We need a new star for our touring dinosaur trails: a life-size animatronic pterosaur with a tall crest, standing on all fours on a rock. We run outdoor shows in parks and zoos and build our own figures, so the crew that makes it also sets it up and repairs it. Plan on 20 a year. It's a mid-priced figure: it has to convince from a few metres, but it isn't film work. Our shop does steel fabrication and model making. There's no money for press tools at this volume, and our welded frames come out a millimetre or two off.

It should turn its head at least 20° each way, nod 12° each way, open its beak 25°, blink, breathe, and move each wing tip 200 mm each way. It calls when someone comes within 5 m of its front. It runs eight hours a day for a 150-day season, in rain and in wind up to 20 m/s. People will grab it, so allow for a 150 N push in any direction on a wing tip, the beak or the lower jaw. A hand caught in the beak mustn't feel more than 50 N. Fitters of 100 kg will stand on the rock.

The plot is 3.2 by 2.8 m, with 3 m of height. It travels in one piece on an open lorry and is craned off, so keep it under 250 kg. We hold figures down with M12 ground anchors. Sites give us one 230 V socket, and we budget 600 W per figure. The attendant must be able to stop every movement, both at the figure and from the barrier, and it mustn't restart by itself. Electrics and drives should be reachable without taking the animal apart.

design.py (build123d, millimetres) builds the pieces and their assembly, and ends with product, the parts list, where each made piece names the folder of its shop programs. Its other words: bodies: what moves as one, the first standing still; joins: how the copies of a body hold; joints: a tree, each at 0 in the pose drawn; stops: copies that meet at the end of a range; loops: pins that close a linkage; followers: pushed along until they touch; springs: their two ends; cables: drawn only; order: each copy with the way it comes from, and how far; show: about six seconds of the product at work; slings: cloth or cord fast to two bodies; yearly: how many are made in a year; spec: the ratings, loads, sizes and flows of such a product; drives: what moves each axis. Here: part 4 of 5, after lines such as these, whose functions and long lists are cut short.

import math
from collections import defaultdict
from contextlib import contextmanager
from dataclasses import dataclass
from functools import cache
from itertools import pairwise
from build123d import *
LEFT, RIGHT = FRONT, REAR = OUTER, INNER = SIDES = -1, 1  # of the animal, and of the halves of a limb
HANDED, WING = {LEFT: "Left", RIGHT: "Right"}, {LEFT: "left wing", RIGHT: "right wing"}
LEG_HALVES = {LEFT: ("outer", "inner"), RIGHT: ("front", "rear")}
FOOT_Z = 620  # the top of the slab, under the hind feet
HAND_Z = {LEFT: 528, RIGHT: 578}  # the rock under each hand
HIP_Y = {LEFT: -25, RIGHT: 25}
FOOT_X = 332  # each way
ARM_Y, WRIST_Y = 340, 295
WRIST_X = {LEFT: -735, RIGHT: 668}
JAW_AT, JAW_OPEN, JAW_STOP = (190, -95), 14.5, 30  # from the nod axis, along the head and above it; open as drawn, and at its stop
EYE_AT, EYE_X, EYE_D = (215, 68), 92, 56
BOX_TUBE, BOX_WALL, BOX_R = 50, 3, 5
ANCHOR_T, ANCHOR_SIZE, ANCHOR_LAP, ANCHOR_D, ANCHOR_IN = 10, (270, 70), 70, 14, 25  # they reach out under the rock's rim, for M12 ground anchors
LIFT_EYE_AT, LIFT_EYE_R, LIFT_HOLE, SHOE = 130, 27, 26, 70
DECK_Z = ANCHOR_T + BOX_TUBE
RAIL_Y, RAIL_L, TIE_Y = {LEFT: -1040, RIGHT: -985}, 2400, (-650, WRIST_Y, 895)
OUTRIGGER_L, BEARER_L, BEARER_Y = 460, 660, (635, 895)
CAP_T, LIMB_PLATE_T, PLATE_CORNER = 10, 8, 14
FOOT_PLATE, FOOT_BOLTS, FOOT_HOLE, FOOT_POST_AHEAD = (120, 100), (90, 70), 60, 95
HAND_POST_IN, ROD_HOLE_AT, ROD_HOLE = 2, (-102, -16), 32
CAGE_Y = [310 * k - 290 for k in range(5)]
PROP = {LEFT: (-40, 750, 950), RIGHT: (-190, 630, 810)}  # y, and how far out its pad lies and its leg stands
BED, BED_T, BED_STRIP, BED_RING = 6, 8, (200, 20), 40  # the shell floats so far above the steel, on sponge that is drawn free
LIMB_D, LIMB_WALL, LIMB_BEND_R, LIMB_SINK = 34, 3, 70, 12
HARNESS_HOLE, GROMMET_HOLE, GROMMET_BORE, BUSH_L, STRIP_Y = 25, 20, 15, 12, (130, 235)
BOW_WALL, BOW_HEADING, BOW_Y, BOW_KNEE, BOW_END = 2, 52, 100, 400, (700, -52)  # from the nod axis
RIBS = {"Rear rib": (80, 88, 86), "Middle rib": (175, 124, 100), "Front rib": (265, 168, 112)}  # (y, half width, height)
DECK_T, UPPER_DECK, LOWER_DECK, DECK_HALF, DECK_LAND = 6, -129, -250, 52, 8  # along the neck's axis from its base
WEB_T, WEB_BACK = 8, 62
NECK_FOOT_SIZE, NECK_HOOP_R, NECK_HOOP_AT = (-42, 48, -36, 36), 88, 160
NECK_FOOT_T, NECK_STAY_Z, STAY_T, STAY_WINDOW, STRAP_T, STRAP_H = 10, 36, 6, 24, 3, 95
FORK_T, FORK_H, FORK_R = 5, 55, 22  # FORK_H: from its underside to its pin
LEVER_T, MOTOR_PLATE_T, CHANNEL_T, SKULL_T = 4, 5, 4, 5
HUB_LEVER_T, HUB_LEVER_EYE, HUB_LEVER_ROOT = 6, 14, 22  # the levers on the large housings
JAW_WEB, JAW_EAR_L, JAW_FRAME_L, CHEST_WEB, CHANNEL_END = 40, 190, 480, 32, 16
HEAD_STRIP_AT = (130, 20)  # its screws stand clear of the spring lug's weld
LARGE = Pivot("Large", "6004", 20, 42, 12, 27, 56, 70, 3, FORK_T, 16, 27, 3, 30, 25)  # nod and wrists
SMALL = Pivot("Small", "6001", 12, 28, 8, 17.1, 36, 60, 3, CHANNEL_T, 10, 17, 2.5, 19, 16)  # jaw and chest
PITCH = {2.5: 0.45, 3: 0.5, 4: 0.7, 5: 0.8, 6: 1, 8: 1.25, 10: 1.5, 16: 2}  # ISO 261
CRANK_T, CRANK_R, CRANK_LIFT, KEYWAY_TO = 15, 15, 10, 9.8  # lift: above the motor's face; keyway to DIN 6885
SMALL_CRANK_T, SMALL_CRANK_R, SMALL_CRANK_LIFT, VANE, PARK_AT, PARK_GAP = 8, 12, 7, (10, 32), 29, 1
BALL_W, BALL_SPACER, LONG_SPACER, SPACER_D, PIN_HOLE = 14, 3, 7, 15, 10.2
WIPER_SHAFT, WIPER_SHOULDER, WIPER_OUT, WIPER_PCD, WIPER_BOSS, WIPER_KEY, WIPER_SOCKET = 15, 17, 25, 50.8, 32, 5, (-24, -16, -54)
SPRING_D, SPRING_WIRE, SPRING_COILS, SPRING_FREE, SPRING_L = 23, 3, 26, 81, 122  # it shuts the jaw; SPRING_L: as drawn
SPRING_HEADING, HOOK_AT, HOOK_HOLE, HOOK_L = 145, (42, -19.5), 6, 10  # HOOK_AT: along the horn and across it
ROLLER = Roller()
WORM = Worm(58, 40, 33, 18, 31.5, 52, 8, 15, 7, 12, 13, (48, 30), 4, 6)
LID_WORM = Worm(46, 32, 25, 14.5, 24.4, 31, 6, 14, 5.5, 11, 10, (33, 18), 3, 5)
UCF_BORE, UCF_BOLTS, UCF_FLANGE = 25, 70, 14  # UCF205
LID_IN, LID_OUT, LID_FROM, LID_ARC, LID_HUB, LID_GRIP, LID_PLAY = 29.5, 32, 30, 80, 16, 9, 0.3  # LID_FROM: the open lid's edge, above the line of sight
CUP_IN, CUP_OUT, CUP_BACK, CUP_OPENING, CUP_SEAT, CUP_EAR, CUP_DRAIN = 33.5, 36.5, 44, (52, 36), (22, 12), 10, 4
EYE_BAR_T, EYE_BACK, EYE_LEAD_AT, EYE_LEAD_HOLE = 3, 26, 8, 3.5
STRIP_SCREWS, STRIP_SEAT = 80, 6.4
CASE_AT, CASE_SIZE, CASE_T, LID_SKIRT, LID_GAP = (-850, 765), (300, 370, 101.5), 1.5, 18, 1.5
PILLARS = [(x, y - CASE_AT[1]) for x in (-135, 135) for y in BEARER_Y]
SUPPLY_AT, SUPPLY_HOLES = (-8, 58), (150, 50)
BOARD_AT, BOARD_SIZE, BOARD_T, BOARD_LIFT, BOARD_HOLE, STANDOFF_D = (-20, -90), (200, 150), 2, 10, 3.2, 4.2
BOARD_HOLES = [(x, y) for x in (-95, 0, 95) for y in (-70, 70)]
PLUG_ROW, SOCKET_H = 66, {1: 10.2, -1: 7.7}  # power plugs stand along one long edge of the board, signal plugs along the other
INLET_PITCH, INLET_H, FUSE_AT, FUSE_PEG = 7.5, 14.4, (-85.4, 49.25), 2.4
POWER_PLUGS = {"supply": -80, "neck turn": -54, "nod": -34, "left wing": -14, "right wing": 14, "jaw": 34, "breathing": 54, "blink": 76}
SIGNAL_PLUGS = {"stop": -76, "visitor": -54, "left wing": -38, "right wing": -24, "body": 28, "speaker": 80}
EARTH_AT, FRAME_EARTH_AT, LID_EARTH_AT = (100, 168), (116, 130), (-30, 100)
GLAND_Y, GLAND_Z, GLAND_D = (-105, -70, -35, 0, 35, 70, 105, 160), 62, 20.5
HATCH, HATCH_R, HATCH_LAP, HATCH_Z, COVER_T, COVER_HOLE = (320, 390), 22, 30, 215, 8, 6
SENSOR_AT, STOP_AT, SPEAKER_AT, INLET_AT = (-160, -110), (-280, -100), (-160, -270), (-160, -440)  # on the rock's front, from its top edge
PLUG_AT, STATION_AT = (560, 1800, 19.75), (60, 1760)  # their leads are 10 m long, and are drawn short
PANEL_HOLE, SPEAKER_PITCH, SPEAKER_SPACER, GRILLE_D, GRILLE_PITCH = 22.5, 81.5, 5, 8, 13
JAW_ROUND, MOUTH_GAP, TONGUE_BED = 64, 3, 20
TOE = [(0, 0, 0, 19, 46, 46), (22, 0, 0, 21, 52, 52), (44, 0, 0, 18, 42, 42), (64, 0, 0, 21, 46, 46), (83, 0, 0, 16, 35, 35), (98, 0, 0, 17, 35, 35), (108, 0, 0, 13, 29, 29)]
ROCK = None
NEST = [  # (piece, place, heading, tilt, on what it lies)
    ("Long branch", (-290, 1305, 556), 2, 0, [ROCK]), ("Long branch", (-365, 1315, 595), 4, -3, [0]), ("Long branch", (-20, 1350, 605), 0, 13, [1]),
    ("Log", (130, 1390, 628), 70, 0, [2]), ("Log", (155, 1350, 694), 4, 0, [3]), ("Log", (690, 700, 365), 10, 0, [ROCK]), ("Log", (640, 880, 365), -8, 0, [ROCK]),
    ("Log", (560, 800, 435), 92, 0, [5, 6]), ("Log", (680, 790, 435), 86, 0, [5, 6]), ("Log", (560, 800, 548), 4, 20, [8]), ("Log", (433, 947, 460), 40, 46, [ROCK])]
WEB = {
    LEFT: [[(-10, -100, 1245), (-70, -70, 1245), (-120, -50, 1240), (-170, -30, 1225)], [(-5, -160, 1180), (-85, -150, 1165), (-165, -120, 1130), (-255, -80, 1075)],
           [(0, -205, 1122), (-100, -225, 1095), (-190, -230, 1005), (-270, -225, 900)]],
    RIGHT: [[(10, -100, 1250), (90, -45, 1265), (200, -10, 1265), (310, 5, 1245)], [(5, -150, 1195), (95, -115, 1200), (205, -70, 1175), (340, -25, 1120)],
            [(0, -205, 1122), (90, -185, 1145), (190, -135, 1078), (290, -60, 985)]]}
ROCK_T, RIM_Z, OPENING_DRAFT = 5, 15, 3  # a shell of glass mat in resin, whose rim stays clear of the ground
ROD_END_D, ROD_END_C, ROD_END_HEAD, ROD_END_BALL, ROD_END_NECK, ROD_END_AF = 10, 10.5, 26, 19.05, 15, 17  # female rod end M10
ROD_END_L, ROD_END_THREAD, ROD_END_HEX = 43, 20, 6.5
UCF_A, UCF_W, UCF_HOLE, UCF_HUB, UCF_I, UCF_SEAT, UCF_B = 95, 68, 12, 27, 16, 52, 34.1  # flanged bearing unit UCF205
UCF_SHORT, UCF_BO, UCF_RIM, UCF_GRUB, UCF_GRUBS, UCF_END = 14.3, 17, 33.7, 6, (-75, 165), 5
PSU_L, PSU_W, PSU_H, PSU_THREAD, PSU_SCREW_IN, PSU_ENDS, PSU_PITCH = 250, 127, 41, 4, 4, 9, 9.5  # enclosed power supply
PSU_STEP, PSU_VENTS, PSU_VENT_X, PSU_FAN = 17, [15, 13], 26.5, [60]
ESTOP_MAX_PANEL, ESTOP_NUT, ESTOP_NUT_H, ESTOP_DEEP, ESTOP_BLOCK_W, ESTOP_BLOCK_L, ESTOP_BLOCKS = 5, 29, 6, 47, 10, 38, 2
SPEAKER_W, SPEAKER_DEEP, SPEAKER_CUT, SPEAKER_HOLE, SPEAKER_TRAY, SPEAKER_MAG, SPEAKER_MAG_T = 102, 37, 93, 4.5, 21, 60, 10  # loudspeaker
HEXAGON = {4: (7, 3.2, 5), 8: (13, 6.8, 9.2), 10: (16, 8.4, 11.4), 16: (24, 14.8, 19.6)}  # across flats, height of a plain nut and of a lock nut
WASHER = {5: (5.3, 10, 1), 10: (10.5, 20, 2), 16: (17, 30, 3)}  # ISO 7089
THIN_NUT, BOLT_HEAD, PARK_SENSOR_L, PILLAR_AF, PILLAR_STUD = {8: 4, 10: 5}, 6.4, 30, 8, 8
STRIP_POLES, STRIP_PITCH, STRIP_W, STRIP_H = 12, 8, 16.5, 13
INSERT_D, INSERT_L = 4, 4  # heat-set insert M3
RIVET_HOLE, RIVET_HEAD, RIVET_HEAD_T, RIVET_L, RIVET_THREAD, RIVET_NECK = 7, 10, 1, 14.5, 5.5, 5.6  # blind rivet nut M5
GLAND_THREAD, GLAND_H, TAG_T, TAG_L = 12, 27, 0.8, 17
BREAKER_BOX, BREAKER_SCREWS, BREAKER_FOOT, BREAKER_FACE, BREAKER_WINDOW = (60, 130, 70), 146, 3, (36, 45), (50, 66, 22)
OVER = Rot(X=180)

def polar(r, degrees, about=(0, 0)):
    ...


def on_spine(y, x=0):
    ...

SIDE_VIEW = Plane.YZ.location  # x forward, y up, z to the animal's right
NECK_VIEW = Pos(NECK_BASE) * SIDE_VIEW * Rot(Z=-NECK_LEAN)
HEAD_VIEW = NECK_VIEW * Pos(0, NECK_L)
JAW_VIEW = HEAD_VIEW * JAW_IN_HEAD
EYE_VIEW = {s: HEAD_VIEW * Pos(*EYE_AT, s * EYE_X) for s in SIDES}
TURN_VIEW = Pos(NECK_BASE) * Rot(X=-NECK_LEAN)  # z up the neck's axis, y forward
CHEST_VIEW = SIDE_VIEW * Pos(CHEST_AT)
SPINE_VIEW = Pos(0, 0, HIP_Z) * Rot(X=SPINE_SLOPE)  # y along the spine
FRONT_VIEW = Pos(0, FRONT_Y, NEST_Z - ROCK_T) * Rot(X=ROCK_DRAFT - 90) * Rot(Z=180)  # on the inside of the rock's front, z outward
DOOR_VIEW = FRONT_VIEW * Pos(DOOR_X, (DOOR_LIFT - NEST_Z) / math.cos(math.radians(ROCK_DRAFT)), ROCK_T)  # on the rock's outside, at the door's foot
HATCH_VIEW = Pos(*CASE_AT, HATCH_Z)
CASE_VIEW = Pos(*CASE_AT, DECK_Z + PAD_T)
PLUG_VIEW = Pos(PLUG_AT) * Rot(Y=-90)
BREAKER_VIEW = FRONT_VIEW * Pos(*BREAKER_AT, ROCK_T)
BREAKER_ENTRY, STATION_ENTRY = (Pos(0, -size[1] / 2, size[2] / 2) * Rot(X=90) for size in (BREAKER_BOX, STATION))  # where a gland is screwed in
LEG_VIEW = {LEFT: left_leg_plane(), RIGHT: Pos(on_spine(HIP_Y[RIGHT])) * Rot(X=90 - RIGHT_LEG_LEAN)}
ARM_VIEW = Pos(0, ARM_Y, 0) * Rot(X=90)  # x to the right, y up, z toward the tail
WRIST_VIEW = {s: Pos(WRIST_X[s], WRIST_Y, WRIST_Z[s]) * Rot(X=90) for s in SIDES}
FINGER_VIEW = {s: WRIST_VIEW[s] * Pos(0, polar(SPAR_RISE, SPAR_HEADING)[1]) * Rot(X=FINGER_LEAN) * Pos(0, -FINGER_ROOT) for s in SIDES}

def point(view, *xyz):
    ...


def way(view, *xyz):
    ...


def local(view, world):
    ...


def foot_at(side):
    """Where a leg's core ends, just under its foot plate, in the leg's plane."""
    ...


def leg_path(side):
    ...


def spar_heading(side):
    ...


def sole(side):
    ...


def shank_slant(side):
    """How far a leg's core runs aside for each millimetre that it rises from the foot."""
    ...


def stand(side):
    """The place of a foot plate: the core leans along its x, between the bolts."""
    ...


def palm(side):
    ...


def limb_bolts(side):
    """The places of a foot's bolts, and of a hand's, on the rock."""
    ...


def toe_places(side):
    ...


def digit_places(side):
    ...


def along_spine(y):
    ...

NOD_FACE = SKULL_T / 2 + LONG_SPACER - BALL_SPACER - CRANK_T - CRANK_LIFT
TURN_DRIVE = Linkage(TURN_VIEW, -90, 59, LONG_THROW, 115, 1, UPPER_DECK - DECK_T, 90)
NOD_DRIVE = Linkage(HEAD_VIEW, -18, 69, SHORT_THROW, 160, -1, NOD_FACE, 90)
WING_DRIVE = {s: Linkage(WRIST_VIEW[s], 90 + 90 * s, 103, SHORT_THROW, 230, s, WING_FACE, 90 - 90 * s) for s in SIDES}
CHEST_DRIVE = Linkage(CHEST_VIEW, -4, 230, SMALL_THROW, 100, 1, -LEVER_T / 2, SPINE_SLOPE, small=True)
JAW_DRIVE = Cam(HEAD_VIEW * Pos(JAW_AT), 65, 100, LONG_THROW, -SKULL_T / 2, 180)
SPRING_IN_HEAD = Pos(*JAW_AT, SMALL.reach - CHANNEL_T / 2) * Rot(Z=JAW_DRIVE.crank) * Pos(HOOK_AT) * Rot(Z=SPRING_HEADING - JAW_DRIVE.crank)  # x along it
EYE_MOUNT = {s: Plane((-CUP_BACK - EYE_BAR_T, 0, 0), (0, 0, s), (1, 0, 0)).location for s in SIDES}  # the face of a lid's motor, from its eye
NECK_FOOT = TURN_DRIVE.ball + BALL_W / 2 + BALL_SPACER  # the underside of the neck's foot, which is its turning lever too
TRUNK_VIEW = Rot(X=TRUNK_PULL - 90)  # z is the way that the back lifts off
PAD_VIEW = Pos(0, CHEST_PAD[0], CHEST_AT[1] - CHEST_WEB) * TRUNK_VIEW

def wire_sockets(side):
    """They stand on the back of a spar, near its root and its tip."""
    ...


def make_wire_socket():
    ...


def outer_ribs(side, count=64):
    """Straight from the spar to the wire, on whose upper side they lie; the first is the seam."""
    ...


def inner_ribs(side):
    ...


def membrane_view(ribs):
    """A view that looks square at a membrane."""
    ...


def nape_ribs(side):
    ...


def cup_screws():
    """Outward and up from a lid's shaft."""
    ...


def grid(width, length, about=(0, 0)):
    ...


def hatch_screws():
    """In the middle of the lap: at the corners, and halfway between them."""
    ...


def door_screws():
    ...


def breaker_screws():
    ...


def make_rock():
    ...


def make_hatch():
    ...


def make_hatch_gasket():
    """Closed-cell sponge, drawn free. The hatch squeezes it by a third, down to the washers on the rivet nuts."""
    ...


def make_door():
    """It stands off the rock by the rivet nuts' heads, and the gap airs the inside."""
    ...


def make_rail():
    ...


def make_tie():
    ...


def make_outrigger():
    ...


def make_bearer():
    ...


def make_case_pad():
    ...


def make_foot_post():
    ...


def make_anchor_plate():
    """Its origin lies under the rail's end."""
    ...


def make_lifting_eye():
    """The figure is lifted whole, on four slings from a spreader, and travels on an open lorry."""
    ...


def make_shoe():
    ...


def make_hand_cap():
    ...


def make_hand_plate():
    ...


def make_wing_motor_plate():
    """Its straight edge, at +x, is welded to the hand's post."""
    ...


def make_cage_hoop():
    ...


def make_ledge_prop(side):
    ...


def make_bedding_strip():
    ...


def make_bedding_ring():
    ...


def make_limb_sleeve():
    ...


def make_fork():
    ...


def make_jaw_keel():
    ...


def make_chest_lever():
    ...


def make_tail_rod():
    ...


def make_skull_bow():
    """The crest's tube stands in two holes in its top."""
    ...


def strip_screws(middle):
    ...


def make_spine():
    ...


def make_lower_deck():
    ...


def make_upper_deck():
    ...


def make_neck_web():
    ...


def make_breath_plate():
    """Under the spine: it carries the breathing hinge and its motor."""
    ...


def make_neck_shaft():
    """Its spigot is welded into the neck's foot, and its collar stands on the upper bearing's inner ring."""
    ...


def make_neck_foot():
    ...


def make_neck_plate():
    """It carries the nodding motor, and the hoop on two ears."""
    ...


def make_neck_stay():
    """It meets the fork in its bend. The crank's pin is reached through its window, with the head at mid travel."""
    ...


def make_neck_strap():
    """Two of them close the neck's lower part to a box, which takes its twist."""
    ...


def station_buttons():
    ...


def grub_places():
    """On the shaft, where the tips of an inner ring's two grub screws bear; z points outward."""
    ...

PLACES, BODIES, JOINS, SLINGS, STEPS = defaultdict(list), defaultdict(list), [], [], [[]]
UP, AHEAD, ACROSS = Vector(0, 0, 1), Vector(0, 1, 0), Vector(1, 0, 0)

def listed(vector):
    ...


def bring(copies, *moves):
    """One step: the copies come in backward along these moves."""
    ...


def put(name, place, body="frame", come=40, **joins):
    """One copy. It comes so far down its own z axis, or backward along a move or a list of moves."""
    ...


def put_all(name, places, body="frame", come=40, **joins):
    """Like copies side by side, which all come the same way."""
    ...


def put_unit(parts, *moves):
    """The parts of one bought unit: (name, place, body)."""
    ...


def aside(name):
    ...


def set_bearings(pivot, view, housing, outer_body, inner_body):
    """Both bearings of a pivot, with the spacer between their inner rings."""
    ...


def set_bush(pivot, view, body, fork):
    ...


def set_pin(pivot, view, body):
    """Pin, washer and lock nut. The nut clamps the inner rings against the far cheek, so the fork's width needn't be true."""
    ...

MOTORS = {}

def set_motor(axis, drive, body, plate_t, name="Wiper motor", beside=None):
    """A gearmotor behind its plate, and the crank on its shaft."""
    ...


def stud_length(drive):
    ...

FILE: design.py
def make_up_pushrod(axis, drive, lever_body):
    """Two rod ends on a threaded rod, each locked by a thin nut."""
    run = Vector(drive.pin) - Vector(drive.crank_pin)
    middle = drive.view * Pos(Vector(*drive.pin, drive.ball) - run / 2) * Plane((0, 0, 0), x_dir=UP.cross(run), z_dir=run).location
    with aside(f"{axis} pushrod"):
        put(f"Threaded rod {stud_length(drive)}", middle * Pos(Z=stud_length(drive) / 2), f"{axis} rod")
        for end, body in ((middle, lever_body), (middle * OVER, f"{axis} crank")):
            put("Jam nut", end * Pos(Z=drive.rod / 2 - ROD_END_L - THIN_NUT[ROD_END_D]), f"{axis} rod", 25)
            eye = end * Pos(Z=drive.rod / 2)
            put_unit([("Rod end", eye, f"{axis} rod"), ("Rod end ball", eye, body)], way(end, 0, 0, 25))


def set_crank_spacer(axis, drive):
    put("Ball spacer", drive.view * Pos(*drive.crank_pin, drive.ball - BALL_W / 2 - BALL_SPACER), f"{axis} crank", 10)


def set_crank_screw(axis, drive):
    length = 25 if drive.small else 30
    put(f"M10 x {length} screw", drive.view * Pos(*drive.crank_pin, drive.ball + BALL_W / 2), f"{axis} crank", length + 3)


def set_lever_pin(drive, body, side, thickness, sideways, nut_from=None, spacer=BALL_SPACER):
    """The pushrod's ball on a lever that lies above it (side 1) or below it (side -1)."""
    ball = drive.view * Pos(*drive.pin, drive.ball)
    put("Ball spacer" if spacer == BALL_SPACER else "Long spacer", ball * Pos(Z=(side * (BALL_W + spacer) - spacer) / 2), body, way(drive.view, *sideways))
    low, high = sorted((-side * BALL_W / 2, side * (BALL_W / 2 + spacer + thickness)))
    length = 5 * math.ceil((high - low + HEXAGON[10][2] + PITCH[10]) / 5)
    put(f"M10 x {length} screw", ball * Pos(Z=high), body, length + 3)
    put("M10 lock nut", ball * Pos(Z=low) * OVER, body, [way(ball, 0, 0, -19), way(ball, *nut_from)] if nut_from else 19)


def along_rod(drive, distance):
    return way(drive.view, *(Vector(drive.pin) - Vector(drive.crank_pin)).normalized() * distance)

def lay_base():
    """The base frame is MIG welded and painted; then the wings' drives go on."""
    level, far = ANCHOR_T + BOX_TUBE / 2, FOOT_X + BOX_TUBE / 2
    outward = lambda s, y, x=far: Pos(s * x, y, level) * Rot(Y=90 * s) * Rot(Z=90 + 90 * s)
    rails, caps, beds = {}, defaultdict(list), {}
    for s in SIDES:
        ends = [Pos(s * FOOT_X, RAIL_Y[s] + k * RAIL_L) * Rot(Z=180 * k - 90) for k in range(2)]
        feet = put_all("Anchor plate", ends)
        rails[s] = put("Rail", Pos(s * FOOT_X, RAIL_Y[s], level) * Rot(X=-90), come=UP * 80, weld=feet)
        for end, foot in zip(ends, feet):
            put("Lifting eye", end * Pos(LIFT_EYE_AT, 0, ANCHOR_T + LIFT_EYE_R) * SIDE_VIEW, come=UP * 40, weld=[foot])
    put_all("Tie", [outward(RIGHT, y, BOX_TUBE / 2 - FOOT_X) for y in TIE_Y], come=UP * 80, weld=rails.values())
    for y in BEARER_Y:
        put("Case pad", Pos(CASE_AT[0], y, DECK_Z), weld=[put("Bearer", outward(LEFT, y), come=UP * 80, weld=[rails[LEFT]])])
    for s in SIDES:
        foot = put("Shoe", Pos(s * (far + OUTRIGGER_L - 45), WRIST_Y))
        outrigger = put("Outrigger", outward(s, WRIST_Y), come=UP * 80, weld=[rails[s], foot])
        post = put("Foot post", Pos(s * FOOT_X, foot_at(s).Y + FOOT_POST_AHEAD, DECK_Z), weld=[rails[s]])
        caps[s].append(put(f"{HANDED[s]} foot cap", sole(s) * Pos(Z=-ROCK_T - BED - CAP_T), weld=[post]))
        post = put(f"{HANDED[s]} hand post", Pos(WRIST_X[s] - s * HAND_POST_IN, WRIST_Y, DECK_Z), weld=[outrigger])
        caps[s].append(put("Hand cap", handed(s, -ROCK_T - BED - CAP_T, CAP_T), come=UP * 40, weld=[post]))
        prop = put(f"{HANDED[s]} ledge prop", Pos(0, PROP[s][0], DECK_Z) * Rot(X=90), come=UP * 15, weld=[rails[s]])
        beds[prop] = s * PROP[s][1], PROP[s][0], HAND_Z[s]
        drive = WING_DRIVE[s]
        put("Wing motor plate", drive.view * Pos(Z=drive.face) * drive.mount, come=ACROSS * -s * 40, weld=[post])
    for y in CAGE_Y:
        hoop = put("Cage hoop", Pos(0, y, DECK_Z) * Rot(X=90), come=UP * 40, weld=rails.values())
        beds[hoop] = 0, y, FOOT_Z
    for tube, at in beds.items():
        put("Bedding strip", Pos(at) * Pos(Z=-ROCK_T - BED_T), glue=[tube])
    for s in SIDES:
        for cap, bolts in zip(caps[s], limb_bolts(s)):
            put_all("Bedding ring", [bolt * Pos(Z=-ROCK_T - BED) for bolt in bolts], come=20, glue=[cap])
        axis, drive = WING[s], WING_DRIVE[s]
        set_motor(axis, drive, "frame", MOTOR_PLATE_T)
        set_crank_spacer(axis, drive)
        make_up_pushrod(axis, drive, axis)
        bring([f"@{axis} pushrod"], along_rod(drive, 300))
        set_crank_screw(axis, drive)


def handed(side, z, thickness):
    """The place of a plate under a hand; on the left it is turned over."""
    return palm(side) * Pos(Z=z) * (Pos(Z=thickness) * Rot(Y=180) if side == LEFT else Location())


def gland_view(y):
    return CASE_VIEW * Pos(CASE_SIZE[0] / 2, y, GLAND_Z) * Rot(Y=90)


def earth_tags():
    """On the case's stud, one for each wire: from the cord, and to the power supply, the lid and the frame."""
    return [CASE_VIEW * Pos(*EARTH_AT, CASE_T + k * TAG_T) * Rot(Z=turn) for k, turn in enumerate((180, 0, 55, 115))]


FRAME_TAG = CASE_VIEW * Pos(*FRAME_EARTH_AT, CASE_T)
LID_TAG = CASE_VIEW * Pos(*LID_EARTH_AT, CASE_SIZE[2]) * OVER * Rot(Z=180)


def lay_controls():
    on_floor = lambda at, z=CASE_T: CASE_VIEW * Pos(*at, z)
    posts = [(BOARD_AT[0] + x, BOARD_AT[1] + y) for x, y in BOARD_HOLES]
    with aside("controls"):
        case = put("Control case", CASE_VIEW)
        put_all("Standoff", [on_floor(at, 0) for at in posts], come=-15, press=[case])
        put("Power supply", on_floor(SUPPLY_AT), come=120)
        put_all("M4 x 5 screw", [on_floor(at, 0) * OVER for at in grid(*SUPPLY_HOLES, SUPPLY_AT)], come=10)
        put("M4 x 12 screw", on_floor(EARTH_AT, 0) * OVER, come=15)
        for place in earth_tags():
            put("Earth tag", place, come=15)
        put("M4 lock nut", earth_tags()[-1] * Pos(Z=TAG_T), come=15)
        put("Control board", on_floor(BOARD_AT, BOARD_LIFT), come=120)
        put_all("M3 x 8 screw", [on_floor(at, BOARD_LIFT + BOARD_T) for at in posts], come=12)
        put_all("Cable gland", [gland_view(y) for y in GLAND_Y], come=15)
        put_all("Gland nut", [gland_view(y) * Pos(Z=-CASE_T) * OVER for y in GLAND_Y], come=14)
    bring(["@controls"], UP * 150)
    put_all("Pillar", [on_floor(at) for at in PILLARS], come=110)
    put("Earth tag", FRAME_TAG, come=15)
    put("M4 x 8 screw", FRAME_TAG * Pos(Z=TAG_T), come=15)
    with aside("lid"):
        put("Case lid", on_floor((0, 0), CASE_SIZE[2] + CASE_T) * OVER)
        put("M4 x 12 screw", on_floor(LID_EARTH_AT, CASE_SIZE[2] + CASE_T), come=15)
        put("Earth tag", LID_TAG, come=15)
        put("M4 lock nut", LID_TAG * Pos(Z=TAG_T), come=15)
    bring(["@lid"], UP * 40)
    put_all("M5 x 8 screw", [on_floor(at, CASE_SIZE[2] + CASE_T) for at in PILLARS], come=12)


def lay_rock():
    outside, inside = (lambda at: FRONT_VIEW * Pos(*at, ROCK_T)), (lambda at, depth=0: FRONT_VIEW * Pos(*at, -depth))
    corners = grid(SPEAKER_PITCH, SPEAKER_PITCH, SPEAKER_AT)
    with aside("rock"):
        rock = put("Rock", Location())
        put_unit([("Stop button", outside(STOP_AT), "frame"), ("Stop button head", outside(STOP_AT), "stop button")], way(FRONT_VIEW, 0, 0, 30))
        put("Stop button nut", outside(STOP_AT), come=-20)
        put("Stop button contacts", outside(STOP_AT), come=-20)
        put("Infrared sensor", outside(SENSOR_AT))
        put("Infrared sensor nut", inside(SENSOR_AT) * OVER, come=30)
        put("Cable gland", outside(INLET_AT), come=15)
        put("Gland nut", inside(INLET_AT) * OVER, come=14)
        put_all("M4 x 20 screw", [outside(at) for at in corners], come=25)
        put_all("Speaker spacer", [inside(at, SPEAKER_SPACER) for at in corners], come=-20)
        place = inside(SPEAKER_AT, SPEAKER_SPACER + 0.8)
        put_unit([(f"Speaker {part}", place, "frame") for part in ("frame", "magnet", "cone", "terminals")], way(FRONT_VIEW, 0, 0, -30))
        put_all("M4 lock nut", [inside(at, SPEAKER_SPACER + 0.8) * OVER for at in corners], come=15)
        face = BREAKER_VIEW * Pos(Z=BREAKER_BOX[2])
        put_unit([("Breaker box", BREAKER_VIEW, "frame"), ("Breaker", face, "frame"), ("Breaker window", face, "frame")], way(FRONT_VIEW, 0, 0, 30))
        put_all("M4 x 16 screw", [inside(at, -ROCK_T - BREAKER_FOOT) for at in breaker_screws()], come=20)
        put_all("M4 lock nut", [inside(at) * OVER for at in breaker_screws()], come=15)
        put("Cable gland", BREAKER_VIEW * BREAKER_ENTRY, come=15)
        for view, screws in ((HATCH_VIEW, hatch_screws()), (DOOR_VIEW, door_screws())):
            put_all("Rivet nut", [view * Pos(at) for at in screws], come=20, crimp=[rock])
    bring(["@rock"], UP * 750)
    put_all("Limb sleeve", [bolt * Pos(Z=-ROCK_T - BED) for s in SIDES for bolts in limb_bolts(s) for bolt in bolts], come=20)
    put("Hatch gasket", HATCH_VIEW, glue=[rock])
    put_all("M5 washer", [HATCH_VIEW * Pos(*at, RIVET_HEAD_T) for at in hatch_screws()], come=10)
    for name, view, screws in (("Hatch", HATCH_VIEW * Pos(Z=RIVET_HEAD_T + WASHER[5][2]), hatch_screws()), ("Door", DOOR_VIEW * Pos(Z=RIVET_HEAD_T), door_screws())):
        put(name, view, come=[way(view, 0, 0, 12), UP * 60 + way(view, 0, 0, 5), way(view, 0, 0, 90)])
        put_all("M5 x 25 screw", [view * Pos(*at, COVER_T) for at in screws], come=28)
    put("Mains plug", PLUG_VIEW, come=UP * 50)
    station, (stop, reset) = Pos(STATION_AT), station_buttons()  # on site it is screwed to the barrier, 1.1 m high, where the attendant sees the whole figure
    put_unit([("Stop station", station, "frame"), ("Stop station head", station * stop, "frame"), ("Reset button", station * reset, "frame")], UP * 50)
    put("Cable gland", station * STATION_ENTRY, come=15)
    return rock


def lay_skeleton():
    """Spine, limb cores, ribs and plates are welded into one, with the base frame as their jig; then painted, and bolted to the posts."""
    cores = {}
    with aside("skeleton"):
        spine = put("Spine", SPINE_VIEW)
        web = put("Neck web", TURN_VIEW * Pos(0, WEB_T - WEB_BACK, LOWER_DECK) * Rot(X=90), come=-40, weld=[spine])
        put("Upper deck", TURN_VIEW * Pos(Z=UPPER_DECK - DECK_T), weld=[web])
        put("Lower deck", TURN_VIEW * Pos(Z=LOWER_DECK - DECK_T), come=-40, weld=[web])
        with aside("breathing hinge"):  # its seats are bored before it goes onto the spine
            plate = put("Breath plate", CHEST_VIEW * Pos(Z=-LEVER_T / 2), weld=[spine])
            housing = put("Small housing", CHEST_VIEW, come=80, weld=[plate])
        bring(["@breathing hinge"], UP * -40)
        for name, (y, *_) in RIBS.items():
            put(name, SPINE_VIEW * Pos(0, along_spine(y)) * Rot(X=90), come=way(SPINE_VIEW, 0, 0, 60), weld=[spine])
        cores["tail"] = put("Tail rod", Location(), come=way(SPINE_VIEW, 0, -30, 40), weld=[spine])
        for s in SIDES:
            heel, foot = leg_path(s)[-2:]
            cores["leg", s] = put(f"{HANDED[s]} leg core", Location(), come=ACROSS * s * 60, weld=[spine])
            cores["foot", s] = put(f"{HANDED[s]} foot plate", stand(s), come=(foot - heel).normalized() * 50, weld=[cores["leg", s]])
            cores["arm", s] = put(f"{HANDED[s]} arm core", Location(), come=ACROSS * s * 60, weld=[spine])
            plate = put("Hand plate", handed(s, 0, LIMB_PLATE_T), come=UP * -40, weld=[cores["arm", s]])
            cores["fork", s] = put("Fork", WRIST_VIEW[s] * Pos(0, -FORK_H) * Rot(X=-90), weld=[plate])
        for s in SIDES:
            heel, foot = leg_path(s)[-2:]
            put("Leg bush", Plane(foot, z_dir=foot - heel).location, come=20, press=[cores["leg", s]])
    bring(["@skeleton"], UP * 200)
    for s in SIDES:
        put_all("M10 x 30 screw", [bolt * Pos(Z=LIMB_PLATE_T) for bolts in limb_bolts(s) for bolt in bolts], come=33)
        put("Spine grommet", Pos(on_spine(HIP_Y[s], -s * BOX_TUBE / 2)) * Rot(Y=-90 * s), come=15)
    for middle in STRIP_Y:
        set_strip(SPINE_VIEW * Pos(0, middle, BOX_TUBE / 2) * Rot(Z=90), "frame", [way(SPINE_VIEW, 0, 0, 20), way(SPINE_VIEW, 0, -400, 0)])
    return cores, housing


def set_strip(place, body, come=25):
    put("Terminal strip", place, body, come)
    put_all("M2.5 x 10 screw", [place * Pos(x, 0, STRIP_SEAT) for x in strip_screws(0)], body, 15)


def lay_chest(housing):
    drive = CHEST_DRIVE
    set_bearings(SMALL, CHEST_VIEW, housing, "frame", "chest")
    set_motor("breathing", drive, "frame", LEVER_T, "Breathing motor")
    set_crank_spacer("breathing", drive)
    make_up_pushrod("breathing", drive, "chest")
    bring(["@breathing pushrod"], along_rod(drive, 60))
    set_crank_screw("breathing", drive)
    with aside("chest"):
        lever = put("Chest lever", CHEST_VIEW * Rot(Z=drive.heading) * Pos(0, -CHEST_WEB) * Rot(X=-90), "chest")
        set_bush(SMALL, CHEST_VIEW, "chest", lever)
    bring(["@chest"], UP * -80)
    set_pin(SMALL, CHEST_VIEW, "chest")
    set_lever_pin(drive, "chest", 1, CHANNEL_T, (35, 0, 0))
    return lever


def lay_neck():
    """The neck's shaft stands in two flanged units, whose grub screws lock it."""
    rings = []
    for deck in (UPPER_DECK, LOWER_DECK):
        under = TURN_VIEW * Pos(Z=deck - DECK_T) * OVER
        rings.append(under * Pos(Z=UCF_I - UCF_SHORT))
        put_unit([("Flange unit", under, "frame"), ("Flange unit outer ring", under * Pos(Z=UCF_I), "frame"), ("Flange unit inner ring", rings[-1], "neck")], way(TURN_VIEW, 0, 130, 0))
        put_all("M10 x 35 bolt", [TURN_VIEW * Pos(*at, deck) for at in grid(UCF_BOLTS, UCF_BOLTS)], come=38)
        put_all("M10 lock nut", [under * Pos(*at, UCF_FLANGE) for at in grid(UCF_BOLTS, UCF_BOLTS)], come=20)
    set_motor("neck turn", TURN_DRIVE, "frame", DECK_T, beside=ACROSS * 200)
    set_crank_spacer("neck turn", TURN_DRIVE)
    with aside("neck"):
        foot = put("Neck foot", TURN_VIEW * Pos(Z=NECK_FOOT), "neck")
        put("Neck shaft", TURN_VIEW * Pos(Z=NECK_FOOT), "neck", -20, weld=[foot])
        plate = put("Neck plate", NECK_VIEW * Pos(Z=NOD_FACE), "neck", way(NECK_VIEW, 0, 40, 0), weld=[foot])
        stay = put("Neck stay", NECK_VIEW * Pos(Z=NECK_STAY_Z), "neck", way(NECK_VIEW, 0, 40, 0), weld=[foot])
        for s in SIDES:
            x = s * (NECK_FOOT_SIZE[3] - DECK_LAND - 2 * STRAP_T) + STRAP_T / 2
            put("Neck strap", NECK_VIEW * Pos(x, NECK_FOOT + NECK_FOOT_T, NOD_FACE + MOTOR_PLATE_T) * Rot(Y=-90), "neck", way(NECK_VIEW, s * 40, 0, 0), weld=[plate, stay])
        fork = put("Fork", HEAD_VIEW * Pos(0, -FORK_H) * Rot(X=-90), "neck", weld=[plate, stay])
        hoop = put("Neck hoop", TURN_VIEW * Pos(Z=NECK_HOOP_AT), "neck", 150, weld=[plate])
        set_bush(LARGE, HEAD_VIEW, "neck", fork)
        set_motor("nod", NOD_DRIVE, "neck", MOTOR_PLATE_T)
        set_crank_spacer("nod", NOD_DRIVE)
        make_up_pushrod("nod", NOD_DRIVE, "head")
        bring(["@nod pushrod"], way(NECK_VIEW, 20, 0, 0), way(NECK_VIEW, 0, 220, 0))
        set_crank_screw("nod", NOD_DRIVE)
        make_up_pushrod("neck turn", TURN_DRIVE, "neck")
        bring(["@neck turn pushrod"], way(TURN_VIEW, 0, 0, -40))
        set_lever_pin(TURN_DRIVE, "neck", 1, NECK_FOOT_T, (0, -30, 0))
    bring(["@neck"], way(TURN_VIEW, 0, 0, 220))
    for ring in rings:
        for grub in grub_places():
            put("M6 set screw", ring * grub * Pos(Z=UCF_GRUB), "neck", 60)
    set_crank_screw("neck turn", TURN_DRIVE)
    return hoop, stay


def lay_eye(side):
    eye, mount, name = EYE_VIEW[side], EYE_VIEW[side] * EYE_MOUNT[side], f"{HANDED[side]} eyelid"
    body, on_flat = name.lower(), mount * Pos(LID_WORM.flat - LID_WORM.shaft / 2, 0, LID_WORM.out - LID_GRIP / 2) * Rot(Y=90)
    outward, ahead = eye * Rot(Y=90 - 90 * side), way(eye, 1, 0, 0)
    MOTORS[body] = put_unit([("Eyelid motor", mount, "head"), ("Eyelid motor shaft", mount, body)], ahead * -20)
    put_all("M3 x 6 screw", [mount * Pos(*hole, EYE_BAR_T) for hole in LID_WORM.holes], "head", 12)
    with aside(body):
        put("Insert", on_flat * Pos(Z=INSERT_L + 1), body, 10, press=[put(name, eye, body)])
    bring([f"@{body}"], ahead * 20)
    put("M3 set screw", on_flat * Pos(Z=5), body, 10)
    put("Eye", outward, "head", [way(eye, 0, -32, -side * 12), way(eye, 0, -20, side * 60)])
    with aside(f"{body} socket"):
        cup = put(f"{HANDED[side]} eye socket", eye, "head")
        put_all("Insert", [mount * Pos(*at, EYE_BAR_T) * OVER for at in cup_screws()], "head", 10, press=[cup])
    bring([f"@{body} socket"], ahead * 85)
    put_all("M3 x 8 screw", [mount * Pos(at) * OVER for at in cup_screws()], "head", 12)
    put("M6 x 20 screw", outward * Pos(Z=-EYE_BACK - CUP_SEAT[1]) * OVER, "head", 24)
    return cup


def lay_jaw():
    drive = JAW_DRIVE
    on_crank = drive.view * Pos(*drive.crank_pin, drive.face + CRANK_LIFT + CRANK_T)
    roller = on_crank * Pos(Z=LONG_SPACER)
    put("Long spacer", on_crank, "jaw crank", 10)
    put_unit([("Roller bearing outer ring", roller, "jaw roller"), ("Roller bearing inner ring", roller, "jaw crank")], way(roller, 0, 0, 20))
    put("M10 x 30 screw", roller * Pos(Z=ROLLER.width), "jaw crank", 33)
    with aside("jaw"):
        frame = put("Jaw frame", JAW_VIEW * Pos(0, -JAW_WEB) * Rot(X=-90), "jaw")
        put("Jaw keel", JAW_VIEW * Pos(0, -JAW_WEB, -LEVER_T / 2), "jaw", way(JAW_VIEW, 0, -30, 0), weld=[frame])
        set_bush(SMALL, drive.view, "jaw", frame)
    bring(["@jaw"], way(HEAD_VIEW, 0, -150, 0))
    set_pin(SMALL, drive.view, "jaw")
    put("Jaw spring", HEAD_VIEW * SPRING_IN_HEAD * Pos(HOOK_L, 0) * Rot(Y=90), "head", way(HEAD_VIEW, 0, 0, 30))
    return frame


def lay_head():
    jaw_axis, plate_side = HEAD_VIEW * Pos(JAW_AT), HEAD_VIEW * Pos(Z=-SKULL_T / 2)
    with aside("head"):
        skull = put("Skull plate", plate_side, "head")
        nod_housing = put("Large housing", HEAD_VIEW * Rot(Z=BOW_HEADING), "head", 80, weld=[skull])
        put("Nod lever", plate_side * Rot(Z=NOD_DRIVE.heading) * Pos(Z=-HUB_LEVER_T), "head", -50, weld=[nod_housing, skull])
        jaw_housing = put("Small housing", jaw_axis, "head", 80, weld=[skull])
        bow = put("Skull bow", HEAD_VIEW, "head", way(HEAD_VIEW, *polar(40, BOW_HEADING)), weld=[nod_housing, skull])
        crest_tube = put("Crest tube", HEAD_VIEW, "head", way(HEAD_VIEW, 0, 40, 0), weld=[bow])
        for s in SIDES:
            put("Eye bar", EYE_VIEW[s] * EYE_MOUNT[s], "head", way(HEAD_VIEW, 0, 0, s * 40), weld=[skull])
        put("Spring lug", HEAD_VIEW * SPRING_IN_HEAD * Pos(SPRING_L + 2 * HOOK_L, LEVER_T / 2) * Rot(X=90), "head", way(HEAD_VIEW, 0, 0, 40), weld=[skull])
        set_bearings(LARGE, HEAD_VIEW, nod_housing, "head", "neck")
        set_bearings(SMALL, jaw_axis, jaw_housing, "head", "jaw")
        set_motor("jaw", JAW_DRIVE, "head", SKULL_T, "Jaw motor")
        set_strip(plate_side * Pos(HEAD_STRIP_AT) * OVER, "head")
        frame, cups = lay_jaw(), [lay_eye(s) for s in SIDES]
    bring(["@head"], way(HEAD_VIEW, 0, 100, 0))
    set_pin(LARGE, HEAD_VIEW, "neck")
    set_lever_pin(NOD_DRIVE, "head", -1, SKULL_T + HUB_LEVER_T, (0, 35, 0), spacer=LONG_SPACER)
    return bow, crest_tube, frame, cups


def lay_wing(s, fork):
    view, body, drive = WRIST_VIEW[s], WING[s], WING_DRIVE[s]
    set_bush(LARGE, view, "frame", fork)
    with aside(body):  # the welding jig holds the spar's tip and the lever's eye
        housing = put("Large housing", view * Rot(Z=spar_heading(s)), body)
        lever = view * Rot(Z=drive.heading) * Pos(Z=drive.ball - BALL_W / 2 - BALL_SPACER - HUB_LEVER_T)
        put("Wrist lever", lever, body, way(lever, 40, 0, 0), weld=[housing])
        spar = put(f"{HANDED[s]} spar", FINGER_VIEW[s], body, way(view, *polar(40, spar_heading(s))), weld=[housing])
        sockets = put_all("Wire socket", wire_sockets(s), body, weld=[spar])
        set_bearings(LARGE, view, housing, body, "frame")
    bring([f"@{body}"], UP * 100)
    set_pin(LARGE, view, "frame")
    set_lever_pin(drive, body, -1, HUB_LEVER_T, (0, 35, 0), (-s * 100, 0, 0))
    return spar, sockets


def cover(names, view, body, cores, reach=200, level=False):
    """Two halves of foam, glued round their cores and to each other. To reach a drive, the seam is slit and then resealed with silicone."""
    out = way(view, 0, 0, 1)
    out = (Vector(out.X, out.Y, 0) if level else out).normalized() * reach
    first = put(names[0], view, body, -out, glue=cores)
    return first, put(names[1], view, body, out, glue=[*cores, first])


def stretch(to, name, place, body, come, **joins):
    """Cloth that is fast to its own body and to another. With no way in, it is laid round, and its seam is closed in place."""
    SLINGS.append([put(name, place, body, UP if come is None else come, **joins), body, to])
    if come is None:
        STEPS[-1][-1] = {"put": SLINGS[-1][:1], "in_place": "tied"}


def halves(name, *words):
    return [f"{name} {word}" for word in words or ("left", "right")]


def lay_coverings(rock, cores, lever, neck, head, spars):
    bow, crest_tube, jaw_frame, cups = head
    pad = put("Chest pad", PAD_VIEW, "chest", -60, glue=[lever])
    belly = {s: put(name, SIDE_VIEW, come=way(TRUNK_VIEW, 0, 0, -330), glue=[cores["arm", s]]) for s, name in zip(SIDES, halves("Belly"))}
    JOINS.append([*belly.values(), "glue"])
    top = put("Back", TRUNK_VIEW, come=330, glue=[*belly.values(), *(cores["arm", s] for s in SIDES)])
    stretch("chest", "Chest gaiter", PAD_VIEW * OVER, "frame", 60, glue=[pad, *belly.values()])
    throat = cover(halves("Neck"), NECK_VIEW, "neck", [neck[0]])
    stretch("neck", "Neck gaiter", TURN_VIEW, "frame", None, glue=[top, *belly.values(), *throat])
    put("Tongue", JAW_VIEW * Pos(0, -TONGUE_BED) * Rot(X=-90), "jaw", ACROSS * 200, glue=cover(halves("Jaw"), JAW_VIEW, "jaw", [jaw_frame]))
    face = cover(halves("Head"), HEAD_VIEW, "head", [bow])
    JOINS.extend([half, cup, "glue"] for half, cup in zip(face, cups))
    put("Spur", HEAD_VIEW, "head", way(HEAD_VIEW, -60, 200, 0), glue=face)
    cover(halves("Crest"), HEAD_VIEW, "head", [crest_tube])
    for s, *sides in zip(SIDES, throat, face):
        stretch("neck", f"{HANDED[s]} nape gaiter", membrane_view(nape_ribs(s)), "head", way(HEAD_VIEW, -60, 0, s * 25), glue=sides)
    for s in SIDES:
        side, (spar, sockets) = HANDED[s], spars[s]
        leg = cover(halves(f"{side} leg", *LEG_HALVES[s]), LEG_VIEW[s], "frame", [cores["leg", s]], level=True)
        arm = cover(halves(f"{side} arm", "front", "rear"), ARM_VIEW, "frame", [cores["arm", s]])
        finger = cover(halves(f"{side} finger", "front", "rear"), FINGER_VIEW[s], WING[s], [spar], 100)
        for limb, view, places in ((leg, LEG_VIEW[s], toe_places(s)), (arm, ARM_VIEW, digit_places(s))):
            for place in places:
                toe = put("Toe", place, come=way(place, 90, 0, 0), glue=[limb[local(view, point(place, 0, 0, 20)).Z > 0]])
                put("Claw", place * Pos(TOE[-1][0], 0) * Rot(X=90), come=way(place, 20, 0, 0), glue=[toe])
        put(f"{side} web", membrane_view(WEB[s]), come=AHEAD * -150, glue=[belly[s], leg[1]])
        wire = put(f"{side} edge wire", Location(), WING[s], way(FINGER_VIEW[s], 0, 0, 50), glue=sockets)
        outer = put(f"{side} outer wing", membrane_view(outer_ribs(s)), WING[s], Vector(-s * 30, -30, 20), glue=[finger[1], wire])
        stretch(WING[s], f"{side} inner wing", membrane_view(inner_ribs(s)), "frame", Vector(0, -20, 60), glue=[arm[1], top, leg[0]], sew=[outer])
    sticks = []
    for name, at, heading, tilt, lies_on in NEST:
        sticks.append(put(name, Pos(at) * Rot(Z=heading) * Rot(Y=tilt), come=UP * 100, glue=[rock if k is ROCK else sticks[k] for k in lies_on]))


def lay_out():
    lay_base()
    lay_controls()
    rock = lay_rock()
    cores, housing = lay_skeleton()
    lever, neck, head = lay_chest(housing), lay_neck(), lay_head()
    lay_coverings(rock, cores, lever, neck, head, {s: lay_wing(s, cores["fork", s]) for s in SIDES})


lay_out()


# ================================================================ Cables
def on(body, view, *corners):
    """Corners of a cable's way, where it is tied to one body."""
    return [(body, point(view, *corner), None) for corner in corners]


def fixed(*corners):
    return on("frame", Location(), *corners)


def cable(d, *stretches, finish="black rubber"):
    """Straights between the corners, joined by bends of a little over three diameters."""
    corners = [corner for stretch in stretches for corner in stretch]
    ways = [(b[1] - a[1]).normalized() for a, b in pairwise(corners)]
    through = [(*corners[0][:2], ways[0])]
    for (body, at, radius), (come, go) in zip(corners[1:], pairwise(ways)):
        back = (radius or CABLE_BEND * d) * math.tan(math.radians(come.get_angle(go) / 2))
        through += [(body, at - come * back, come), (body, at + go * back, go)] if back > 0.5 else [(body, at, go)]
    return {"d": d, "finish": finish, "through": [[body, listed(at), listed(along)] for body, at, along in (*through, (*corners[-1][:2], ways[-1]))]}


def in_case(*corners):
    return on("frame", CASE_VIEW, *corners)


def at_plug(name, row, height):
    """From a socket on the board straight up. The keyed screw plug on each cable's end isn't drawn"""
    x, y = BOARD_AT[0] + (POWER_PLUGS if row > 0 else SIGNAL_PLUGS)[name], BOARD_AT[1] + row * PLUG_ROW
    return in_case((x, y, BOARD_LIFT + BOARD_T + SOCKET_H[row]), (x, y, height))


def to_inlet(pole, height):
    """Straight down into one pole of the board's supply terminal."""
    x, y = BOARD_AT[0] + POWER_PLUGS["supply"] + pole * INLET_PITCH, BOARD_AT[1] + PLUG_ROW
    return in_case((x, y, height), (x, y, BOARD_LIFT + BOARD_T + INLET_H))


def at_supply(terminal, height):
    """From one of the power supply's screws straight up."""
    x, y = SUPPLY_AT[0] + (PSU_L - PSU_STEP) / 2, SUPPLY_AT[1] - PSU_W / 2 + 3 + (terminal + 0.5) * PSU_PITCH
    return in_case((x, y, CASE_T + PSU_H - 10.5), (x, y, height))


def at_tag(place, *corners):
    """From the barrel of an earth tag."""
    return on("frame", place * Pos(-TAG_L, 0, 2.3), (0, 0, 0), *corners)


def out_of_case(gland, inside=50, outside=70):
    return on("frame", gland_view(GLAND_Y[gland]), (0, 0, -inside), (0, 0, outside))


def up_the_leg(side):
    """From under the foot's cap through the core's bore and across the spine."""
    hip, *bends, foot = leg_path(side)
    return [*fixed(foot - shank_slant(side) * 30), *(("frame", at, LIMB_BEND_R) for at in reversed(bends))]


def to_front(at, *corners):
    return on("frame", FRONT_VIEW * Pos(at), *corners)


def at_socket(body, drive, *corners):
    """The last corners before a wiper motor's socket, measured from its mouth."""
    return on(body, drive.view * Pos(Z=drive.face) * drive.mount * Pos(WIPER_SOCKET) * Pos(-13, 0), *corners, (0, 0, 0))


def at_tags(body, mount, worm, *corners):
    """The last corners before a worm motor's solder tags."""
    return on(body, mount * Pos(worm.back - 2.4, 0, -worm.height / 2), *corners, (0, 0, 0))


def at_sensor(body, drive, *corners):
    return on(body, drive.view * drive.sensor * Pos(Z=drive.face + SMALL_CRANK_LIFT - PARK_GAP - PARK_SENSOR_L - 5), *corners, (0, 0, 0))


def at_strip(strip, pole, side, *reach):
    """From one pole of a terminal strip on the spine, straight out to one side."""
    y = STRIP_Y[strip] + (pole - (STRIP_POLES - 1) / 2) * STRIP_PITCH
    return on("frame", SPINE_VIEW, *((side * x, y, BOX_TUBE / 2 + 6) for x in (STRIP_W / 2, *reach)))


def at_head_strip(pole, side, reach):
    x = HEAD_STRIP_AT[0] + (pole - (STRIP_POLES - 1) / 2) * STRIP_PITCH
    return on("head", HEAD_VIEW, *((x, HEAD_STRIP_AT[1] + side * y, -SKULL_T / 2 - 5) for y in (STRIP_W / 2, reach)))


def at_eye(side, wire):
    """The last corners of one of a lamp's two wires, which pass the eye's seat side by side."""
    return on("head", EYE_VIEW[side], *(((0.5 - wire) * 1.6, EYE_LEAD_AT, -side * z) for z in (EYE_X - 30 + 3 * wire, EYE_BACK)))


def backward(stretch):
    return stretch[::-1]


CABLE_BEND, LAMP_WIRES, EARTH_WIRE = 3.3, ("red plastic", "black plastic"), "green plastic"
left_foot, right_foot = (foot_at(s) - shank_slant(s) * 30 for s in SIDES)
breathing_mount = CHEST_VIEW * Pos(Z=CHEST_DRIVE.face) * CHEST_DRIVE.mount
inlet = gland_view(GLAND_Y[7])

# Rails
#   110-230 V    plug, rubber cord 3 x 1.5, 10 A breaker with 30 mA trip behind a window on the rock's front, power supply
#   earth        from the cord to the case's stud; from there a wire each to the power supply, the lid and the steel frame
#   24 V 31 A    power supply, two wires of 4 mm2, terminal J1 (41 A, to 6 mm2) and a 25 A fuse; the load is 13 A, and 31 A if all motors stall at once
#   motor rail   24 V behind relays K1 and K2 (30 A) in series. Each coil runs through its own contact of both stop buttons, and holds itself from the rail:
#                either button cuts every drive, and only the station's reset button brings them back
#   logic rail   24 V behind a 3 A fuse, for sensors and amplifier; from it 5 V 1 A for controller, sound player, Hall encoders and eye lamps
# Loads
#   neck turn, nod    wiper motors, 2.5 A rated and 6 A stalled: a 3 A fuse and a MOSFET each; power harness 12 x 1.0 up the right leg, rear strip, own cable
#   wings             the same motors and channels; a cable 4 x 1.5 each, inside the rock, with the park switch's two cores
#   jaw               wiper motor, 1.3 A rated and 3 A stalled: a 2 A fuse and a MOSFET; power harness, rear strip, head cable, head strip
#   breathing         worm motor, 0.6 A rated and 2.5 A stalled: a 1 A fuse and a MOSFET, pulsed down to 10 to 20 breaths a minute; power harness, rear strip
#   eyelids           two worm motors, 0.15 A: a bridge DRV8871 each, limited to 0.3 A; power harness and head cable. At power-up a lid finds its zero on the eye's seat
#   park switches, park sensor, Hall encoders, eye lamps    controller inputs, and one transistor; signal harness 10 x 0.34 up the left leg, front strip
#   visitor sensor, stop buttons, loudspeaker               a coded plug and a cable each, to the rock's front; the stop cable, 6 x 0.5, goes on to the station
#   The cranks turn one way, in whole turns; the controller switches off one whose park signal is a second late.
#   There are no brakes: the worms hold each axis. The power supply has its own fan.
# A cable of several cores is drawn as one, to one pole; a thin one that ends on a thicker one goes on in its sheath; ties and clips are left out
CABLES = [
    cable(8.5, on("frame", PLUG_VIEW, (0, 0, 62), (0, 0, 110)), fixed((250, 1740, 5), (255, 1540, 5)), on("frame", BREAKER_VIEW * BREAKER_ENTRY, (0, 0, 90), (0, 0, -GLAND_THREAD - 2))),
    cable(8.5, on("frame", BREAKER_VIEW, (0, 0, -GLAND_THREAD), (0, 0, -90)), fixed((230, 1090, 72), (-560, 1050, 72)), on("frame", inlet, (0, 0, 90), (0, 0, -40)),
          in_case((25, 160, GLAND_Z), (25, 78, 88)), backward(at_supply(8, 88))),
    cable(3, at_tag(earth_tags()[0], (-16, 0, 0)), in_case((133, 168, 40), (112, 156, 58)), on("frame", inlet, (0, -4, -GLAND_THREAD)), finish=EARTH_WIRE),
    cable(3, at_tag(earth_tags()[1], (-14, 0, 0)), in_case((64, 146, 22), (70, 132, 52)), backward(at_supply(6, 52)), finish=EARTH_WIRE),
    cable(3, at_tag(earth_tags()[2], (-11, 0, 0)), in_case((78, 139, 72), (70, 40, 74), (30, 30, 80)), backward(at_tag(LID_TAG, (-40, 0, 0))), finish=EARTH_WIRE),
    cable(3, at_tag(earth_tags()[3], (-12, 0, 0)), in_case((116, 138, 32), (78, 132, 32)), backward(at_tag(FRAME_TAG, (-22, 0, 0))), finish=EARTH_WIRE),
    cable(4.5, at_supply(0, 52), in_case((-70, 16, 52)), to_inlet(0, 52), finish="red plastic"),
    cable(4.5, at_supply(3, 58), in_case((-70, 44, 58)), to_inlet(1, 58), finish="black plastic"),
    cable(11, at_plug("jaw", 1, GLAND_Z), out_of_case(3, 50, 90), fixed((-480, 610, 72), (250, 560, 72), (262, -60, 72), (right_foot.X + 10, right_foot.Y - 4, 220),
                                                                        (right_foot.X + 10, right_foot.Y - 4, right_foot.Z - 10)),
          up_the_leg(RIGHT)[1:], on("frame", SPINE_VIEW, (-64, along_spine(HIP_Y[RIGHT]), 0)), backward(at_strip(0, 6, LEFT, 64))),
    *(cable(3.5, at_plug(axis, 1, GLAND_Z + rise), on("frame", gland_view(GLAND_Y[3]), (0, 0, -60), (0, 0, -GLAND_THREAD)))
      for axis, rise in (("neck turn", 24), ("nod", 19), ("breathing", 12), ("blink", -12))),
    cable(8, at_plug("body", -1, GLAND_Z), out_of_case(0), fixed((-560, 560, 72), (-400, 380, 72), (-400, -560, 72), (left_foot.X - 8, left_foot.Y - 10, 220),
                                                               (left_foot.X - 8, left_foot.Y - 10, left_foot.Z - 17)),
          up_the_leg(LEFT)[1:], on("frame", SPINE_VIEW, (56, along_spine(HIP_Y[LEFT]), 0), (56, 12, 44)), backward(at_strip(1, 6, RIGHT, 62))),
    cable(7, at_plug("left wing", 1, 78), out_of_case(2, 45, 110), fixed((-520, 560, 110), (-470, 250, 110)), at_socket("frame", WING_DRIVE[LEFT], (-120, 0, 0))),
    cable(7, at_plug("right wing", 1, 70), out_of_case(4, 45, 110), fixed((-450, 730, 72), (250, 660, 72), (420, 470, 90), (420, 250, 120)),
          at_socket("frame", WING_DRIVE[RIGHT], (-120, 0, 0))),
    *(cable(3, at_plug(WING[s], -1, 48 + 4 * s), on("frame", gland_view(GLAND_Y[3 + s]), (0, 0, -34), (0, 0, -GLAND_THREAD))) for s in SIDES),
    cable(7, at_plug("stop", -1, 90), in_case((0, 60, 78)), out_of_case(5, 45, 130), fixed((-400, 875, 85), (280, 1200, 85)), to_front(STOP_AT, (-5, -40, -110), (-5, -14, -ESTOP_DEEP))),
    cable(7, backward(to_front(STOP_AT, (40, 14, -130), (5, 14, -ESTOP_DEEP))), to_front(INLET_AT, (0, 0, -130), (0, 0, 75)),
          on("frame", Pos(STATION_AT) * STATION_ENTRY, (0, 0, 80), (0, 0, -GLAND_THREAD - 2))),
    cable(7, at_plug("visitor", -1, 82), in_case((20, 60, 68)), out_of_case(6, 45, 110), fixed((-520, 990, 98), (110, 1180, 98)), to_front(SENSOR_AT, (0, 0, -110), (0, 0, -28))),
    cable(7, at_plug("speaker", -1, 50), out_of_case(1, 45, 170), fixed((-250, 705, 90), (120, 1280, 90)),
          to_front(SPEAKER_AT, (0, -SPEAKER_MAG / 2 - 6, -90), (0, -SPEAKER_MAG / 2 - 6, -SPEAKER_SPACER - SPEAKER_TRAY - 2.3))),
    cable(6, at_strip(0, 8, RIGHT, 80), on("frame", SPINE_VIEW, (96, 290, 34), (122, 362, 32)), at_socket("frame", TURN_DRIVE, (-24, 0, 0))),
    cable(3, at_strip(1, 3, RIGHT, 70), on("frame", SPINE_VIEW, (96, 290, 34))),
    cable(3.5, at_strip(0, 11, LEFT, 90), on("frame", SPINE_VIEW, (-101, 290, 32))),
    cable(4, at_strip(0, 8, LEFT, 66), on("frame", SPINE_VIEW, (-66, 230, 44), (-78, 310, 32))),
    cable(4, at_strip(0, 10, LEFT, 44), on("frame", SPINE_VIEW, (-44, 170, -50)), at_tags("frame", breathing_mount, WORM, (-40, 0, 0))),
    cable(3, at_strip(1, 1, LEFT, 56), on("frame", SPINE_VIEW, (-56, 200, -30)), at_sensor("frame", CHEST_DRIVE, (0, 0, -25))),
    # Between the trunk and the neck both cables hang in a loop, and rise beside the neck's axis: a full turn asks 6 mm of their 80 mm of slack
    cable(6, at_strip(1, 5, LEFT, 100), on("frame", SPINE_VIEW, (-104, 385, 34)), on("frame", TURN_VIEW, (-104, -30, -262), (-62, 72, -262)),
          on("neck", TURN_VIEW, (-50, 58, -50), (-73, 30, 25)), at_socket("neck", NOD_DRIVE)),
    # The head's cable leaves the neck along a radius of the nod, and lies in a loop before its strip: a full nod asks 4 mm of 100
    cable(8, at_strip(1, 8, LEFT, 76), on("frame", SPINE_VIEW, (-80, 390, 32)), on("frame", TURN_VIEW, (-80, -20, -275), (-66, 82, -275), (0, 76, -275)),
          on("neck", TURN_VIEW, (-20, 70, -50), (-28, 68, 130)), on("neck", HEAD_VIEW, (38, -70, -28), (38, 0, -28)),
          on("head", HEAD_VIEW, (178, 0, -28), (178, -56, -18)), backward(at_head_strip(4, -1, 76))),
    cable(5, at_head_strip(11, 1, 30), on("head", HEAD_VIEW, (215, 48, -20), (300, 46, -40)), at_socket("head", JAW_DRIVE, (-32, 0, 0))),
    cable(4, at_head_strip(9, 1, 48), at_tags("head", EYE_VIEW[LEFT] * EYE_MOUNT[LEFT], LID_WORM)),
    cable(4, at_head_strip(5, 1, 40), on("head", HEAD_VIEW, (118, 62, 8)), at_tags("head", EYE_VIEW[RIGHT] * EYE_MOUNT[RIGHT], LID_WORM, (-19, 0, 0))),
    *(cable(1.5, at_head_strip(4 - k, 1, 28), on("head", HEAD_VIEW, (118 - 6 * k, 48, 30 + 3 * k), (180, 46, 30 + 3 * k)), at_eye(RIGHT, k), finish=colour) for k, colour in enumerate(LAMP_WIRES)),
    *(cable(1.5, at_head_strip(7 - k, 1, 20), on("head", HEAD_VIEW, (146 - 6 * k, 44, -30 - 3 * k), (180, 46, -30 - 3 * k)), at_eye(LEFT, k), finish=colour) for k, colour in enumerate(LAMP_WIRES))]


if __name__ == "__main__":
    assembly = Compound(children=[
        *[place * piece for piece in [make_rock()] for place in PLACES["Rock"]],  # Rock
        *[place * piece for piece in [make_hatch()] for place in PLACES["Hatch"]],  # Hatch
        *[place * piece for piece in [make_hatch_gasket()] for place in PLACES["Hatch gasket"]],  # Hatch gasket
        *[place * piece for piece in [make_door()] for place in PLACES["Door"]],  # Door
        *[place * piece for piece in [make_case_pad()] for place in PLACES["Case pad"]],  # Case pad
        *[place * piece for piece in [make_neck_strap()] for place in PLACES["Neck strap"]],  # Neck strap
        *[place * piece for piece in [make_skull_bow()] for place in PLACES["Skull bow"]],  # Skull bow
        *[place * piece for piece in [make_jaw_keel()] for place in PLACES["Jaw keel"]],  # Jaw keel
        *[place * piece for piece in [make_anchor_plate()] for place in PLACES["Anchor plate"]],  # Anchor plate
        *[place * piece for piece in [make_lifting_eye()] for place in PLACES["Lifting eye"]],  # Lifting eye
        *[place * piece for piece in [make_shoe()] for place in PLACES["Shoe"]],  # Shoe
        *[place * piece for piece in [make_rail()] for place in PLACES["Rail"]],  # Rail
        *[place * piece for piece in [make_tie()] for place in PLACES["Tie"]],  # Tie
        *[place * piece for piece in [make_bearer()] for place in PLACES["Bearer"]],  # Bearer
        *[place * piece for piece in [make_outrigger()] for place in PLACES["Outrigger"]],  # Outrigger
        *[place * piece for piece in [make_foot_post()] for place in PLACES["Foot post"]],  # Foot post
        *[place * piece for piece in [make_hand_cap()] for place in PLACES["Hand cap"]],  # Hand cap
        *[place * piece for piece in [make_wing_motor_plate()] for place in PLACES["Wing motor plate"]],  # Wing motor plate
        *[place * piece for piece in [make_cage_hoop()] for place in PLACES["Cage hoop"]],  # Cage hoop
        *[place * piece for piece in [make_ledge_prop(LEFT)] for place in PLACES["Left ledge prop"]],  # Left ledge prop
        *[place * piece for piece in [make_ledge_prop(RIGHT)] for place in PLACES["Right ledge prop"]],  # Right ledge prop
        *[place * piece for piece in [make_bedding_strip()] for place in PLACES["Bedding strip"]],  # Bedding strip
        *[place * piece for piece in [make_bedding_ring()] for place in PLACES["Bedding ring"]],  # Bedding ring
        *[place * piece for piece in [make_limb_sleeve()] for place in PLACES["Limb sleeve"]],  # Limb sleeve
        *[place * piece for piece in [make_spine()] for place in PLACES["Spine"]],  # Spine
        *[place * piece for piece in [make_neck_web()] for place in PLACES["Neck web"]],  # Neck web
        *[place * piece for piece in [make_upper_deck()] for place in PLACES["Upper deck"]],  # Upper deck
        *[place * piece for piece in [make_lower_deck()] for place in PLACES["Lower deck"]],  # Lower deck
        *[place * piece for piece in [make_breath_plate()] for place in PLACES["Breath plate"]],  # Breath plate
        *[place * piece for piece in [make_tail_rod()] for place in PLACES["Tail rod"]],  # Tail rod
        *[place * piece for piece in [make_wire_socket()] for place in PLACES["Wire socket"]],  # Wire socket
        *[place * piece for piece in [make_hand_plate()] for place in PLACES["Hand plate"]],  # Hand plate
        *[place * piece for piece in [make_fork()] for place in PLACES["Fork"]],  # Fork
        *[place * piece for piece in [make_chest_lever()] for place in PLACES["Chest lever"]],  # Chest lever
        *[place * piece for piece in [make_neck_foot()] for place in PLACES["Neck foot"]],  # Neck foot
        *[place * piece for piece in [make_neck_shaft()] for place in PLACES["Neck shaft"]],  # Neck shaft
        *[place * piece for piece in [make_neck_plate()] for place in PLACES["Neck plate"]],  # Neck plate
        *[place * piece for piece in [make_neck_stay()] for place in PLACES["Neck stay"]],  # Neck stay
